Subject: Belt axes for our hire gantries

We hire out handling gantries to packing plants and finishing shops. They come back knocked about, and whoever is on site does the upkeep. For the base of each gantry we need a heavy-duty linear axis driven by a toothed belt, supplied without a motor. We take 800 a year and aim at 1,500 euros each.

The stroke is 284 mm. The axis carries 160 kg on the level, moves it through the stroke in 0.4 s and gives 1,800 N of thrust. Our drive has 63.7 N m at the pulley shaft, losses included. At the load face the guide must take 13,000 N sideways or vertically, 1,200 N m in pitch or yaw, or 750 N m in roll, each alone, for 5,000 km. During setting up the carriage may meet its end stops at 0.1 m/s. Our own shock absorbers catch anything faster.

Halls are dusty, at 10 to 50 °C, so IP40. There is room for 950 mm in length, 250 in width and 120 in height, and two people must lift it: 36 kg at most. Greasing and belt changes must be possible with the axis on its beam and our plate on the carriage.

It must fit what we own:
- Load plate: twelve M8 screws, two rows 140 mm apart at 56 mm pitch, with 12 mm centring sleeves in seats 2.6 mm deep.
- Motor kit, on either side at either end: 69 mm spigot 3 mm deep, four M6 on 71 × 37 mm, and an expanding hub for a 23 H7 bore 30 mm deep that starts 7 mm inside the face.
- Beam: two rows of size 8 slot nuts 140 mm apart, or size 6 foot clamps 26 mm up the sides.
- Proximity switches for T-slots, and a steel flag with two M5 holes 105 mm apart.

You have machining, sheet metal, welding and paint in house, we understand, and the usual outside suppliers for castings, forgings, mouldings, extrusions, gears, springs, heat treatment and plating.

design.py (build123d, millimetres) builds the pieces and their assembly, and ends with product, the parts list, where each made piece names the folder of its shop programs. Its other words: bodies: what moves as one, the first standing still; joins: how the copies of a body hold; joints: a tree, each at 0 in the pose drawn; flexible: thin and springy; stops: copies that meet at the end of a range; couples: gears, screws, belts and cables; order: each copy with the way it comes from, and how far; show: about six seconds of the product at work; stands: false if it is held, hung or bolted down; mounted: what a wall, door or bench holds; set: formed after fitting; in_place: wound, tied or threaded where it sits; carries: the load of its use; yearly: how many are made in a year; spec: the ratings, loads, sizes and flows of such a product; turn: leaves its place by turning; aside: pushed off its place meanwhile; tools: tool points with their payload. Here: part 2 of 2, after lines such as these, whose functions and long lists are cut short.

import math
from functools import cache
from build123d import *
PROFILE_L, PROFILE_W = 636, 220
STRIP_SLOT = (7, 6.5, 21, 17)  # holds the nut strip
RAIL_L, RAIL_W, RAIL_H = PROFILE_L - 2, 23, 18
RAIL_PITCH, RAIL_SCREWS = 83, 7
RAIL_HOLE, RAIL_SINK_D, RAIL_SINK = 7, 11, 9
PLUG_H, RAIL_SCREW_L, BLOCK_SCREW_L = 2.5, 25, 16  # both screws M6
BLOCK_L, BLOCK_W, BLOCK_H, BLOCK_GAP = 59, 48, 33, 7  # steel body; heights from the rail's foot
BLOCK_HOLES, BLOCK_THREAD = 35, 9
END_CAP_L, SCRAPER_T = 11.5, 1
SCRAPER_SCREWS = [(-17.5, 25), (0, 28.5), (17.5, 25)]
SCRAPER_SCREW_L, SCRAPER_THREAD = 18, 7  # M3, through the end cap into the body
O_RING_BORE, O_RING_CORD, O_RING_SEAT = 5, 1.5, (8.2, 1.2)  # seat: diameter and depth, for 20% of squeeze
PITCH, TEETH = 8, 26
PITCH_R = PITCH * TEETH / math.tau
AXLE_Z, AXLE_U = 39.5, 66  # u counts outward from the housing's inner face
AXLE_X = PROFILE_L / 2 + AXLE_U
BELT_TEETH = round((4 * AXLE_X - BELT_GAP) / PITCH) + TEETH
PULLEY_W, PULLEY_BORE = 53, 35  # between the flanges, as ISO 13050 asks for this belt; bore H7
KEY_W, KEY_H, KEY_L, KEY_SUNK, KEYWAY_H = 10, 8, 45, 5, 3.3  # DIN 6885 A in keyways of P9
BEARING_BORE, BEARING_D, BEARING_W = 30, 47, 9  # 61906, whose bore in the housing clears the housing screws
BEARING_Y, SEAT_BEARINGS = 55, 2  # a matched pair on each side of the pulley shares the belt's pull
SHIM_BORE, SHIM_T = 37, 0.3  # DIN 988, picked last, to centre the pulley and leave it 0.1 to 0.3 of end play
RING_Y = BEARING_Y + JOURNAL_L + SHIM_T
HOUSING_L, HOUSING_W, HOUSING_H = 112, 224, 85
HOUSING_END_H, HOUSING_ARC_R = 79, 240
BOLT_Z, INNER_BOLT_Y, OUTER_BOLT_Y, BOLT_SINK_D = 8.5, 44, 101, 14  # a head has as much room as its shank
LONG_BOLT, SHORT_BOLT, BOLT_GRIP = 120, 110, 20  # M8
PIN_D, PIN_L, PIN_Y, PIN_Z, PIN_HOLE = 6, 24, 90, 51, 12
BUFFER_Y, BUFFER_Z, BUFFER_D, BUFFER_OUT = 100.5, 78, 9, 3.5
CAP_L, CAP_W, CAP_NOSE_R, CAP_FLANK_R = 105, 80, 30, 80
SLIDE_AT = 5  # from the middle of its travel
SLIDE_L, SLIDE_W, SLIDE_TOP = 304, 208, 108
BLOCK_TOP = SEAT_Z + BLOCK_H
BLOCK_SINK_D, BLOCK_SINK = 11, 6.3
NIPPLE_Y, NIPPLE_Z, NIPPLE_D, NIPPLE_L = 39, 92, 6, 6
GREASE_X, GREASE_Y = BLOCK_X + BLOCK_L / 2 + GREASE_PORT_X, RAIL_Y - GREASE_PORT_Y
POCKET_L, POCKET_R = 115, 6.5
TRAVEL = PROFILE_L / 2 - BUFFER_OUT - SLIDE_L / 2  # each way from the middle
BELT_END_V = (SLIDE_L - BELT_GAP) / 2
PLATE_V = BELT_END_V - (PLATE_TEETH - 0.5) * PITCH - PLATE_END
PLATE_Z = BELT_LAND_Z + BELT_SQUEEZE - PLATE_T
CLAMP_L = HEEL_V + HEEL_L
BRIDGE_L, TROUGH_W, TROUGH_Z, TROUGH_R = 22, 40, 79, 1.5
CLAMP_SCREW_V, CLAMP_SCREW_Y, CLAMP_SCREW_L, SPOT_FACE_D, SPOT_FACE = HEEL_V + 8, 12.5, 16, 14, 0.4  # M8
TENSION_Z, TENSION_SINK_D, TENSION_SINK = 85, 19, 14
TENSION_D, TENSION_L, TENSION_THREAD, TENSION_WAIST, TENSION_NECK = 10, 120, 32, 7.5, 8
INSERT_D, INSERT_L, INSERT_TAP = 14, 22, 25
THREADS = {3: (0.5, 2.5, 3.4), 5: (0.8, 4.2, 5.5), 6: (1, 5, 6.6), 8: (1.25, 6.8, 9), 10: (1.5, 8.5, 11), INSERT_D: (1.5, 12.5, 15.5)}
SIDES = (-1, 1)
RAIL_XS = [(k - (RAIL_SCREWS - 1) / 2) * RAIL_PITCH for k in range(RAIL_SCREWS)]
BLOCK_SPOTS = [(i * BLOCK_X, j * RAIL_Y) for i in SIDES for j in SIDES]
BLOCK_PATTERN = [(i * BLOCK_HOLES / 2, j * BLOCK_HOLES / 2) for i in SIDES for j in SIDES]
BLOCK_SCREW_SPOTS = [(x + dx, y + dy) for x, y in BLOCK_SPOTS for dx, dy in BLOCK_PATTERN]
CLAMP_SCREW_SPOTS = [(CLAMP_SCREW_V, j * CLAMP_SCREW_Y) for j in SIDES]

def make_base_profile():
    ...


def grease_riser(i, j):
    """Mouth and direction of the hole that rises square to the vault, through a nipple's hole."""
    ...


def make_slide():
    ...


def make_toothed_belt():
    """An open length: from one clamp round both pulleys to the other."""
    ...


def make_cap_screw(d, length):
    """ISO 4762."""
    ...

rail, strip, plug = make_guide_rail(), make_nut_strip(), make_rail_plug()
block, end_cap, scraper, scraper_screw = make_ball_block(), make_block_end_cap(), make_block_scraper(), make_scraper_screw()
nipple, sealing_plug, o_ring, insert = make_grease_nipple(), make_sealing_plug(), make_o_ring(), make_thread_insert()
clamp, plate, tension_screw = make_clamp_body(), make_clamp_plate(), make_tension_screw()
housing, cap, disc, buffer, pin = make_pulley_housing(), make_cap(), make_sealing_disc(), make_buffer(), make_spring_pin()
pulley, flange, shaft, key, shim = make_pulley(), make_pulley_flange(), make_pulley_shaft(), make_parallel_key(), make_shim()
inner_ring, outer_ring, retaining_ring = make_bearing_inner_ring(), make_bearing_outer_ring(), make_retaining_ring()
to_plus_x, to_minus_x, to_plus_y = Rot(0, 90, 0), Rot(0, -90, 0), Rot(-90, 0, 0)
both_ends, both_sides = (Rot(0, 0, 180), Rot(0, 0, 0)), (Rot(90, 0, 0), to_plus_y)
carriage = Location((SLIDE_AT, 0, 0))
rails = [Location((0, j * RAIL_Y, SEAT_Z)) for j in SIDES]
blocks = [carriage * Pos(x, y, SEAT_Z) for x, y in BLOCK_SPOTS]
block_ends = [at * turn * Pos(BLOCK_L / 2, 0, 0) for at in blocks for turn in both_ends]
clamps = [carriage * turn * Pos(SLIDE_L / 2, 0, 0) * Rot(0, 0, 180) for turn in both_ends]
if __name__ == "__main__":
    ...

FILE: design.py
    housings = [turn * Pos(PROFILE_L / 2, 0, 0) for turn in both_ends]
    axles = [Location((i * AXLE_X, 0, AXLE_Z)) for i in SIDES]
    journals = [at * turn for at in axles for turn in both_sides]
    bearings = [at * Pos(0, 0, BEARING_Y + k * BEARING_W) for at in journals for k in range(SEAT_BEARINGS)]
    in_mesh = [at * Rot(0, math.degrees(SLIDE_AT / PITCH_R) - 90, 0) * to_plus_y for at in axles]
    risers = [grease_riser(i, j) for i in SIDES for j in SIDES]

    assembly = Compound(children=[
        Location((0, 0, 0)) * make_base_profile(),  # Base profile-1
        *[at * Pos(0, 0, -STRIP_SLOT[1]) * strip for at in rails],  # Nut strip
        *[at * rail for at in rails],  # Guide rail
        *[at * Pos(x, 0, RAIL_H - RAIL_SINK) * make_cap_screw(6, RAIL_SCREW_L) for at in rails for x in RAIL_XS],  # Rail screw
        *[at * Pos(x, 0, RAIL_H) * plug for at in rails for x in RAIL_XS],  # Rail plug
        *[at * block for at in blocks],  # Ball block
        *[at * end_cap for at in block_ends],  # Block end cap
        *[at * Pos(END_CAP_L, 0, 0) * scraper for at in block_ends],  # Block scraper
        *[at * Pos(END_CAP_L + SCRAPER_T, y, z) * to_plus_x * scraper_screw for at in block_ends for y, z in SCRAPER_SCREWS],  # Scraper screw
        *[carriage * Pos(i * GREASE_X, j * GREASE_Y, BLOCK_TOP - O_RING_SEAT[1] / 2) * o_ring for i in SIDES for j in SIDES],  # O-ring
        carriage * make_slide(),  # Slide-1
        *[carriage * Pos(x, y, SLIDE_TOP - BLOCK_SINK) * make_cap_screw(6, BLOCK_SCREW_L) for x, y in BLOCK_SCREW_SPOTS],  # Block screw
        *[at * Pos(0, j * NIPPLE_Y, NIPPLE_Z) * to_minus_x * nipple for at in clamps for j in SIDES],  # Grease nipple
        *[carriage * Plane(mouth, z_dir=way).location * sealing_plug for mouth, way in risers],  # Sealing plug
        *[at * Pos(POCKET_L + 0.5, 0, TENSION_Z) * to_minus_x * insert for at in clamps],  # Thread insert
        *[at * clamp for at in clamps],  # Clamp body
        *[at * Pos(PLATE_V, 0, PLATE_Z) * plate for at in clamps],  # Clamp plate
        *[at * Pos(v, y, TROUGH_Z - SPOT_FACE) * make_cap_screw(8, CLAMP_SCREW_L) for at in clamps for v, y in CLAMP_SCREW_SPOTS],  # Clamp screw
        *[at * Pos(TENSION_SINK, 0, TENSION_Z) * to_minus_x * tension_screw for at in clamps],  # Tension screw
        *[at * housing for at in housings],  # Pulley housing
        *[at * Pos(PIN_HOLE, j * PIN_Y, PIN_Z) * to_minus_x * pin for at in housings for j in SIDES],  # Spring pin
        *[at * Pos(LONG_BOLT - BOLT_GRIP, j * INNER_BOLT_Y, BOLT_Z) * to_plus_x * make_cap_screw(8, LONG_BOLT) for at in housings for j in SIDES],  # Long housing screw
        *[at * Pos(SHORT_BOLT - BOLT_GRIP, j * OUTER_BOLT_Y, BOLT_Z) * to_plus_x * make_cap_screw(8, SHORT_BOLT) for at in housings for j in SIDES],  # Short housing screw
        *[at * pulley for at in in_mesh],  # Pulley
        *[at * Pos(0, 0, PULLEY_W / 2) * flange for at in journals],  # Pulley flange
        *[at * shaft for at in in_mesh],  # Pulley shaft
        *[at * Pos(PULLEY_BORE / 2 - KEY_SUNK, 0, 0) * key for at in in_mesh],  # Parallel key
        *[at * inner_ring for at in bearings],  # Bearing inner ring
        *[at * outer_ring for at in bearings],  # Bearing outer ring
        *[at * Pos(0, 0, RING_Y - SHIM_T) * shim for at in journals],  # Shim
        *[at * Pos(0, 0, RING_Y) * retaining_ring for at in journals],  # Retaining ring
        Location((0, 0, AXLE_Z)) * make_toothed_belt(),  # Toothed belt-1
        *[at * Pos(0, j * BUFFER_Y, BUFFER_Z) * to_minus_x * buffer for at in housings for j in SIDES],  # Buffer
        *[at * cap for at in housings],  # Cap
        *[at * turn * Pos(0, HOUSING_W / 2, 0) * to_plus_y * Rot(0, 0, 180) * disc for at in axles for turn in both_ends],  # Sealing disc
    ])


# ---------------------------------------------------------------- product

def copies(name, count, group=0):
    """The names of one group of count copies."""
    return [f"{name}-{group * count + k + 1}" for k in range(count)]


def thread(d, start, end, male=False):
    return {"male": male, "d": d, "pitch": THREADS[d][0], "from": list(start), "to": list(end)}


def block_parts(k):
    return [f"Ball block-{k + 1}", *copies("Block end cap", 2, k), *copies("Block scraper", 2, k), *copies("Scraper screw", 6, k)]


def inner_rings(k):
    return copies("Bearing inner ring", 2 * SEAT_BEARINGS, k)


def pulley_parts(k):
    return [f"Pulley-{k + 1}", *copies("Pulley flange", 2, k), f"Pulley shaft-{k + 1}", f"Parallel key-{k + 1}", *inner_rings(k)]


def seat_parts(n):
    """What goes onto journal n, one after the other: its bearings, the shim and the retaining ring."""
    rings = (copies(f"Bearing {ring} ring", SEAT_BEARINGS, n - 1) for ring in ("inner", "outer"))
    return [*map(list, zip(*rings)), [f"Shim-{n}"], [f"Retaining ring-{n}"]]


def clamp_parts(k):
    return [f"Clamp plate-{k + 1}", f"Clamp body-{k + 1}", *copies("Clamp screw", 2, k)]


def housing_steps(k, i):
    """Builds the housing at end i (-1 or 1) with its pulley and screws it to the profile."""
    both_sides = list(enumerate(SIDES, 2 * k + 1))
    return [
        {"group": f"pulley {k + 1}", "steps": [
            {"put": [f"Pulley-{k + 1}"]},
            *[{"put": [f"Pulley flange-{n}"], "from": [0, j, 0], "travel": 10} for n, j in both_sides]]},
        {"group": f"shaft {k + 1}", "steps": [
            {"put": [f"Pulley shaft-{k + 1}"]},
            {"put": [f"Parallel key-{k + 1}"], "from": [math.sin(SLIDE_AT / PITCH_R), 0, math.cos(SLIDE_AT / PITCH_R)], "travel": 15}]},
        {"group": f"housing {k + 1}", "steps": [
            {"put": [f"Pulley housing-{k + 1}"]},
            {"put": [f"@pulley {k + 1}"], "from": [-i, 0, 0], "travel": 110},
            # The pulley's hub rests on a tube, through the other bore, while the shaft is pressed in
            {"put": [f"@shaft {k + 1}"], "from": [0, 1, 0], "travel": 225},
            *[{"put": names, "from": [0, j, 0], "travel": 65} for n, j in both_sides for names in seat_parts(n)],
            {"put": copies("Spring pin", 2, k), "from": [-i, 0, 0], "travel": 20},
            {"put": copies("Buffer", 2, k), "from": [-i, 0, 0], "travel": 15}]},
        {"put": [f"@housing {k + 1}"], "from": [i, 0, 0], "travel": 30},
        {"put": [*copies("Long housing screw", 2, k), *copies("Short housing screw", 2, k)], "from": [i, 0, 0], "travel": 140},
    ]


def clamp_steps(k, i):
    """Closes the clamp on the belt's end i, from above."""
    return [
        {"put": [f"Clamp plate-{k + 1}"], "path": [[0, 0, -5], [-i * (BELT_END_V - PLATE_V + 0.5), 0, 0], [0, 0, 40]]},
        {"put": [f"Clamp body-{k + 1}"], "from": [0, 0, 1], "travel": 40},
        {"put": copies("Clamp screw", 2, k), "from": [0, 0, 1], "travel": 40},
    ]


ALUMINIUM, ANODISED = "aluminium 6063-T6", "anodised aluminium"
GUIDE = "linear ball guide size 25: rail 23 x 18 x 634, drilled to order, with two low blocks 48 x 33, C 26 kN, wipers and scrapers"
BEARING = "deep-groove ball bearing 61906-2RS, 30 x 47 x 9, C 7.3 kN, of a matched pair"
FEED = PITCH * TEETH / 360  # mm of travel for a degree of the pulley
FEED_FORCE, GUIDE_LOAD = 1800, 13000  # N
DRIVE_TORQUE, IDLE_TORQUE = 59600, 4100  # N mm
ENDS = [-TRAVEL - SLIDE_AT, TRAVEL - SLIDE_AT]
STROKE = 284  # rated; the rest of the travel is reserve before the buffers

product = {
    "name": "Heavy-duty toothed belt linear axis 220",
    "yearly": 800,
    "pieces": {
        "Base profile": {"folder": "base_profile", "material": ALUMINIUM, "finish": ANODISED},
        "Nut strip": {"folder": "nut_strip", "material": "steel C45", "finish": "zinc steel"},
        "Slide": {"folder": "slide", "material": ALUMINIUM, "finish": ANODISED},
        "Pulley housing": {"folder": "pulley_housing", "material": ALUMINIUM, "finish": ANODISED},
        "Pulley": {"folder": "pulley", "material": "aluminium 6061-T6", "finish": ANODISED, "set": True},
        "Pulley shaft": {"folder": "pulley_shaft", "material": "stainless steel 303", "finish": "stainless steel"},
        "Pulley flange": {"folder": "pulley_flange", "material": "stainless steel 304", "finish": "stainless steel"},
        "Clamp body": {"folder": "clamp_body", "material": "stainless steel 420", "finish": "blackened steel"},  # cast as CA40
        "Clamp plate": {"folder": "clamp_plate", "material": "steel C45", "finish": "blackened steel"},
        "Cap": {"folder": "cap", "material": "acetal (POM)", "finish": "#0091dc plastic"},
        "Sealing disc": {"folder": "sealing_disc", "material": "ABS", "finish": "#303032 plastic"},
        "Buffer": {"folder": "buffer", "material": "rubber NBR", "finish": "black rubber"},
        "Guide rail": {"bought": GUIDE, "material": "bearing steel 100Cr6", "finish": "steel", "grams": 1690},
        "Ball block": {"bought": GUIDE, "material": "bearing steel 100Cr6", "finish": "steel", "grams": 380,
                       "threads": [*[thread(6, (x, y, BLOCK_H), (x, y, BLOCK_H - BLOCK_THREAD)) for x, y in BLOCK_PATTERN],
                                   *[thread(3, (i * BLOCK_L / 2, y, z), (i * (BLOCK_L / 2 - SCRAPER_THREAD), y, z))
                                     for i in SIDES for y, z in SCRAPER_SCREWS]]},
        "Block end cap": {"bought": GUIDE, "material": "acetal (POM)", "finish": "black plastic", "grams": 15},
        "Block scraper": {"bought": GUIDE, "material": "stainless steel 304", "finish": "stainless steel", "grams": 7},
        "Scraper screw": {"bought": GUIDE, "material": "bolt steel 23MnB4", "finish": "blackened steel", "grams": 1.2,
                          "threads": [thread(3, (0, 0, 0), (0, 0, -SCRAPER_SCREW_L), male=True)]},
        "Rail plug": {"bought": "rail hole plug C6, 11.1 x 2.5", "material": "acetal (POM)", "finish": "#a8aaac plastic", "grams": 0.3},
        "Toothed belt": {"bought": f"toothed belt HTD 8M x 50, high-power grade for 2400 N of pull, open length of {BELT_TEETH} teeth, "
                                   "polychloroprene with glass cords", "material": "rubber CR", "finish": "black rubber", "grams": 440},
        "Bearing inner ring": {"bought": BEARING, "material": "bearing steel 100Cr6", "finish": "steel", "grams": 17},
        "Bearing outer ring": {"bought": BEARING, "material": "bearing steel 100Cr6", "finish": "steel", "grams": 32},
        "Parallel key": {"bought": f"parallel key DIN 6885 A {KEY_W} x {KEY_H} x {KEY_L}", "material": "steel C45", "finish": "steel", "grams": 27},
        "Shim": {"bought": "shim ring DIN 988 37 x 47 x 0.3", "material": "steel DC01", "finish": "steel", "grams": 1.5},
        "Retaining ring": {"bought": "retaining ring (circlip) DIN 472 47 x 1.75", "material": "spring steel", "finish": "blackened steel",
                           "grams": 6, "flexible": True},
        "Spring pin": {"bought": "spring pin ISO 8752 6 x 24", "material": "spring steel", "finish": "blackened steel", "grams": 3},
        "Grease nipple": {"bought": "flush drive-in grease nipple 6 x 6, funnel as DIN 3405", "material": "free-cutting steel 11SMnPb30",
                          "finish": "zinc steel", "grams": 1},
        "Sealing plug": {"bought": "drive-in sealing plug 4 x 4", "material": "free-cutting steel 11SMnPb30", "finish": "zinc steel", "grams": 0.4},
        "Thread insert": {"bought": f"self-locking thread insert M{TENSION_D} x {INSERT_L}, outside M{INSERT_D} x 1.5",
                          "material": "stainless steel 304", "finish": "stainless steel", "grams": 12,
                          "threads": [thread(INSERT_D, (0, 0, 0), (0, 0, -INSERT_L), male=True), thread(TENSION_D, (0, 0, 0), (0, 0, -INSERT_L))]},
        "Tension screw": {"bought": f"socket head screw with reduced shank M{TENSION_D} x {TENSION_L}, class 10.9",
                          "material": "bolt steel 23MnB4", "finish": "zinc steel", "grams": 66,
                          "threads": [thread(TENSION_D, (0, 0, TENSION_THREAD - TENSION_L), (0, 0, -TENSION_L), male=True)]},
        "O-ring": {"bought": f"ORING {O_RING_BORE}x{O_RING_CORD}", "material": "rubber NBR"},
        "Rail screw": {"bought": f"ISO4762 M6x{RAIL_SCREW_L}"},
        "Block screw": {"bought": f"ISO4762 M6x{BLOCK_SCREW_L}", "finish": "zinc steel"},
        "Clamp screw": {"bought": f"ISO4762 M8x{CLAMP_SCREW_L}"},
        "Long housing screw": {"bought": f"ISO4762 M8x{LONG_BOLT}", "finish": "zinc steel"},
        "Short housing screw": {"bought": f"ISO4762 M8x{SHORT_BOLT}", "finish": "zinc steel"},
    },
    "bodies": {
        "base": ["Base profile-1"],
        "carriage": ["Slide-1", *[name for k in range(4) for name in block_parts(k)], *copies("Block screw", 16),
                     *copies("Grease nipple", 4), *copies("Sealing plug", 4), *copies("O-ring", 4), *copies("Thread insert", 2),
                     *clamp_parts(0), *clamp_parts(1), *copies("Tension screw", 2)],
        "drive pulley": pulley_parts(0),
        "return pulley": pulley_parts(1),
    },
    # Torques in N m: rail screws (class 12.9) 14, block screws 10, clamp and housing screws 20.
    # The inserts lock the tension screws; the others have medium threadlocker, which is no join here
    "joins": [
        *[[name, f"Guide rail-{k + 1}", "press"] for k in range(2) for name in copies("Rail plug", RAIL_SCREWS, k)],
        *[[name, "Slide-1", "press"] for piece in ("Grease nipple", "Sealing plug") for name in copies(piece, 4)],
        *[[f"Pulley-{k + 1}", name, "stake"] for k in range(2) for name in copies("Pulley flange", 2, k)],
        *[[name, f"Pulley shaft-{k + 1}", "press"] for k in range(2) for name in (f"Pulley-{k + 1}", *inner_rings(k))],
        *[[name, seat, "press"] for k in range(2) for name in copies("Spring pin", 2, k) for seat in (f"Pulley housing-{k + 1}", "Base profile-1")],
        *[[name, f"Pulley housing-{k + 1}", "snap"] for k in range(2) for piece in ("Sealing disc", "Buffer", "Retaining ring")
          for name in copies(piece, 2, k)],
        *[[f"Cap-{k}", f"Pulley housing-{k}", "snap"] for k in (1, 2)],
    ],
    "joints": [
        {"name": "slide", "type": "slide", "on": "base", "moves": "carriage", "at": [SLIDE_AT, 0, SLIDE_TOP], "axis": [1, 0, 0],
         "range": ENDS},
        *[{"name": f"{name} shaft", "type": "hinge", "on": "base", "moves": f"{name} pulley", "at": [i * AXLE_X, 0, AXLE_Z], "axis": [0, 1, 0],
           "range": [end / FEED for end in ENDS]} for name, i in zip(("drive", "return"), SIDES)],
    ],
    "stops": [
        {"joint": "slide", "at": ENDS[0], "between": ["Slide-1", "Buffer-1"]},
        {"joint": "slide", "at": ENDS[1], "between": ["Slide-1", "Buffer-3"]},
    ],
    # The belt is an open length, drawn to 2000 N a span once it has settled; clamps, tension screws and slide close its loop
    "couples": [
        {"follows": "slide", "drive": "drive shaft", "ratio": FEED, "between": ["Clamp plate-1", "Pulley-1"], "belt": "Toothed belt-1"},
        {"follows": "return shaft", "drive": "drive shaft", "between": ["Pulley-2", "Pulley-1"], "belt": "Toothed belt-1"},
    ],
    # The axis is sold bare: motor, brake, encoder, switches and their cables are the user's, so it lists no drives and no cables.
    "tools": [{"on": "Slide-1", "at": [SLIDE_AT, 0, SLIDE_TOP], "payload_kg": 160}],
    "order": [
        {"put": ["Base profile-1"]},
        {"put": copies("Nut strip", 2), "from": [1, 0, 0], "travel": PROFILE_L},
        {"put": copies("Guide rail", 2), "from": [0, 0, 1], "travel": 30},
        {"put": copies("Rail screw", 2 * RAIL_SCREWS), "from": [0, 0, 1], "travel": 40},
        {"put": copies("Rail plug", 2 * RAIL_SCREWS), "from": [0, 0, 1], "travel": 10},
        *[{"put": block_parts(k), "from": [math.copysign(1, x), 0, 0], "travel": 280} for k, (x, _) in enumerate(BLOCK_SPOTS)],
        *[step for k, i in enumerate(SIDES) for step in housing_steps(k, i)],
        # The belt's end is laid on one pulley, which is turned: it winds the belt through the profile and round the other pulley
        {"put": ["Toothed belt-1"], "in_place": "threaded"},
        *[step for k, i in enumerate(SIDES) for step in clamp_steps(k, i)],
        {"put": copies("O-ring", 4), "from": [0, 0, 1], "travel": 10},
        {"group": "slide plate", "steps": [
            {"put": ["Slide-1"]},
            *[{"put": [f"Sealing plug-{n}", f"Sealing plug-{n + 2}"], "from": list(-grease_riser(1, j)[1]), "travel": 15} for n, j in enumerate(SIDES, 1)],
            *[{"put": [f"Thread insert-{k + 1}", *copies("Grease nipple", 2, k)], "from": [i, 0, 0], "travel": 140} for k, i in enumerate(SIDES)]]},
        # The belt is slack: its clamps lie further out while the slide goes on, and are then pushed into their grooves
        {"put": ["@slide plate"], "from": [0, 0, 1], "travel": 40,
         "aside": {name: [i * (CLAMP_L + 5), 0, 0] for k, i in enumerate(SIDES) for name in clamp_parts(k)}},
        # The front rib is held against its blocks while their screws are tightened; the rear ones follow
        {"put": copies("Block screw", 16), "from": [0, 0, 1], "travel": 30},
        *[{"put": [f"Tension screw-{k + 1}"], "path": [[i * (TENSION_L + BRIDGE_L), 0, 0], [0, 0, 40]]} for k, i in enumerate(SIDES)],
        *[{"put": [f"Cap-{k + 1}"], "turn": {"at": [i * (PROFILE_L / 2 + CAP_L), 0, HOUSING_END_H + 1.5], "axis": [0, i, 0], "angle": 15},
           "from": [0, 0, 1], "travel": 30} for k, i in enumerate(SIDES)],
        *[{"put": [f"Sealing disc-{n}", f"Sealing disc-{n + 2}"], "from": [0, j, 0], "travel": 20} for n, j in enumerate(SIDES, 1)],
    ],
    "show": [
        {"move": {"drive shaft": 240}, "seconds": 1.5},
        {"move": {"drive shaft": -240}, "seconds": 3},
        {"move": {"drive shaft": 0}, "seconds": 1.5},
    ],
    "carries": [{"on": ["Slide-1"], "newtons": GUIDE_LOAD}],
    "stands": False,
    "mounted": ["Base profile-1"],
    "spec": {
        "size": [PROFILE_L + 2 * HOUSING_L, HOUSING_W, SLIDE_TOP],
        "grams": 25510 + 21 * STROKE,
        "ip": 40,  # the belt closes the profile's slot and the caps' hoods to 1 mm
        "mates": [["Slide-1", "M8"], ["Pulley housing-1", "M6"]],
        "flows": [{"of": "grease", "in": [SLIDE_AT + i * (SLIDE_L / 2 - NIPPLE_L), j * NIPPLE_Y, NIPPLE_Z], "bore": 2,
                   "out": [SLIDE_AT + i * GREASE_X, j * GREASE_Y, BLOCK_TOP - 2]} for i in SIDES for j in SIDES],
        # The axis has no motor: "rated" is its own rated drive torque plus its no-load torque
        "work": [{"drive": "drive shaft", "by": "motor", "out": "slide", "travel": STROKE, "newtons": FEED_FORCE, "rated": DRIVE_TORQUE + IDLE_TORQUE}],
        "loads": [{"on": "Slide-1", "newtons": GUIDE_LOAD, "way": way, "at": [SLIDE_AT, 0, SLIDE_TOP]} for way in ([0, 1, 0], [0, 0, 1])],
    },
}
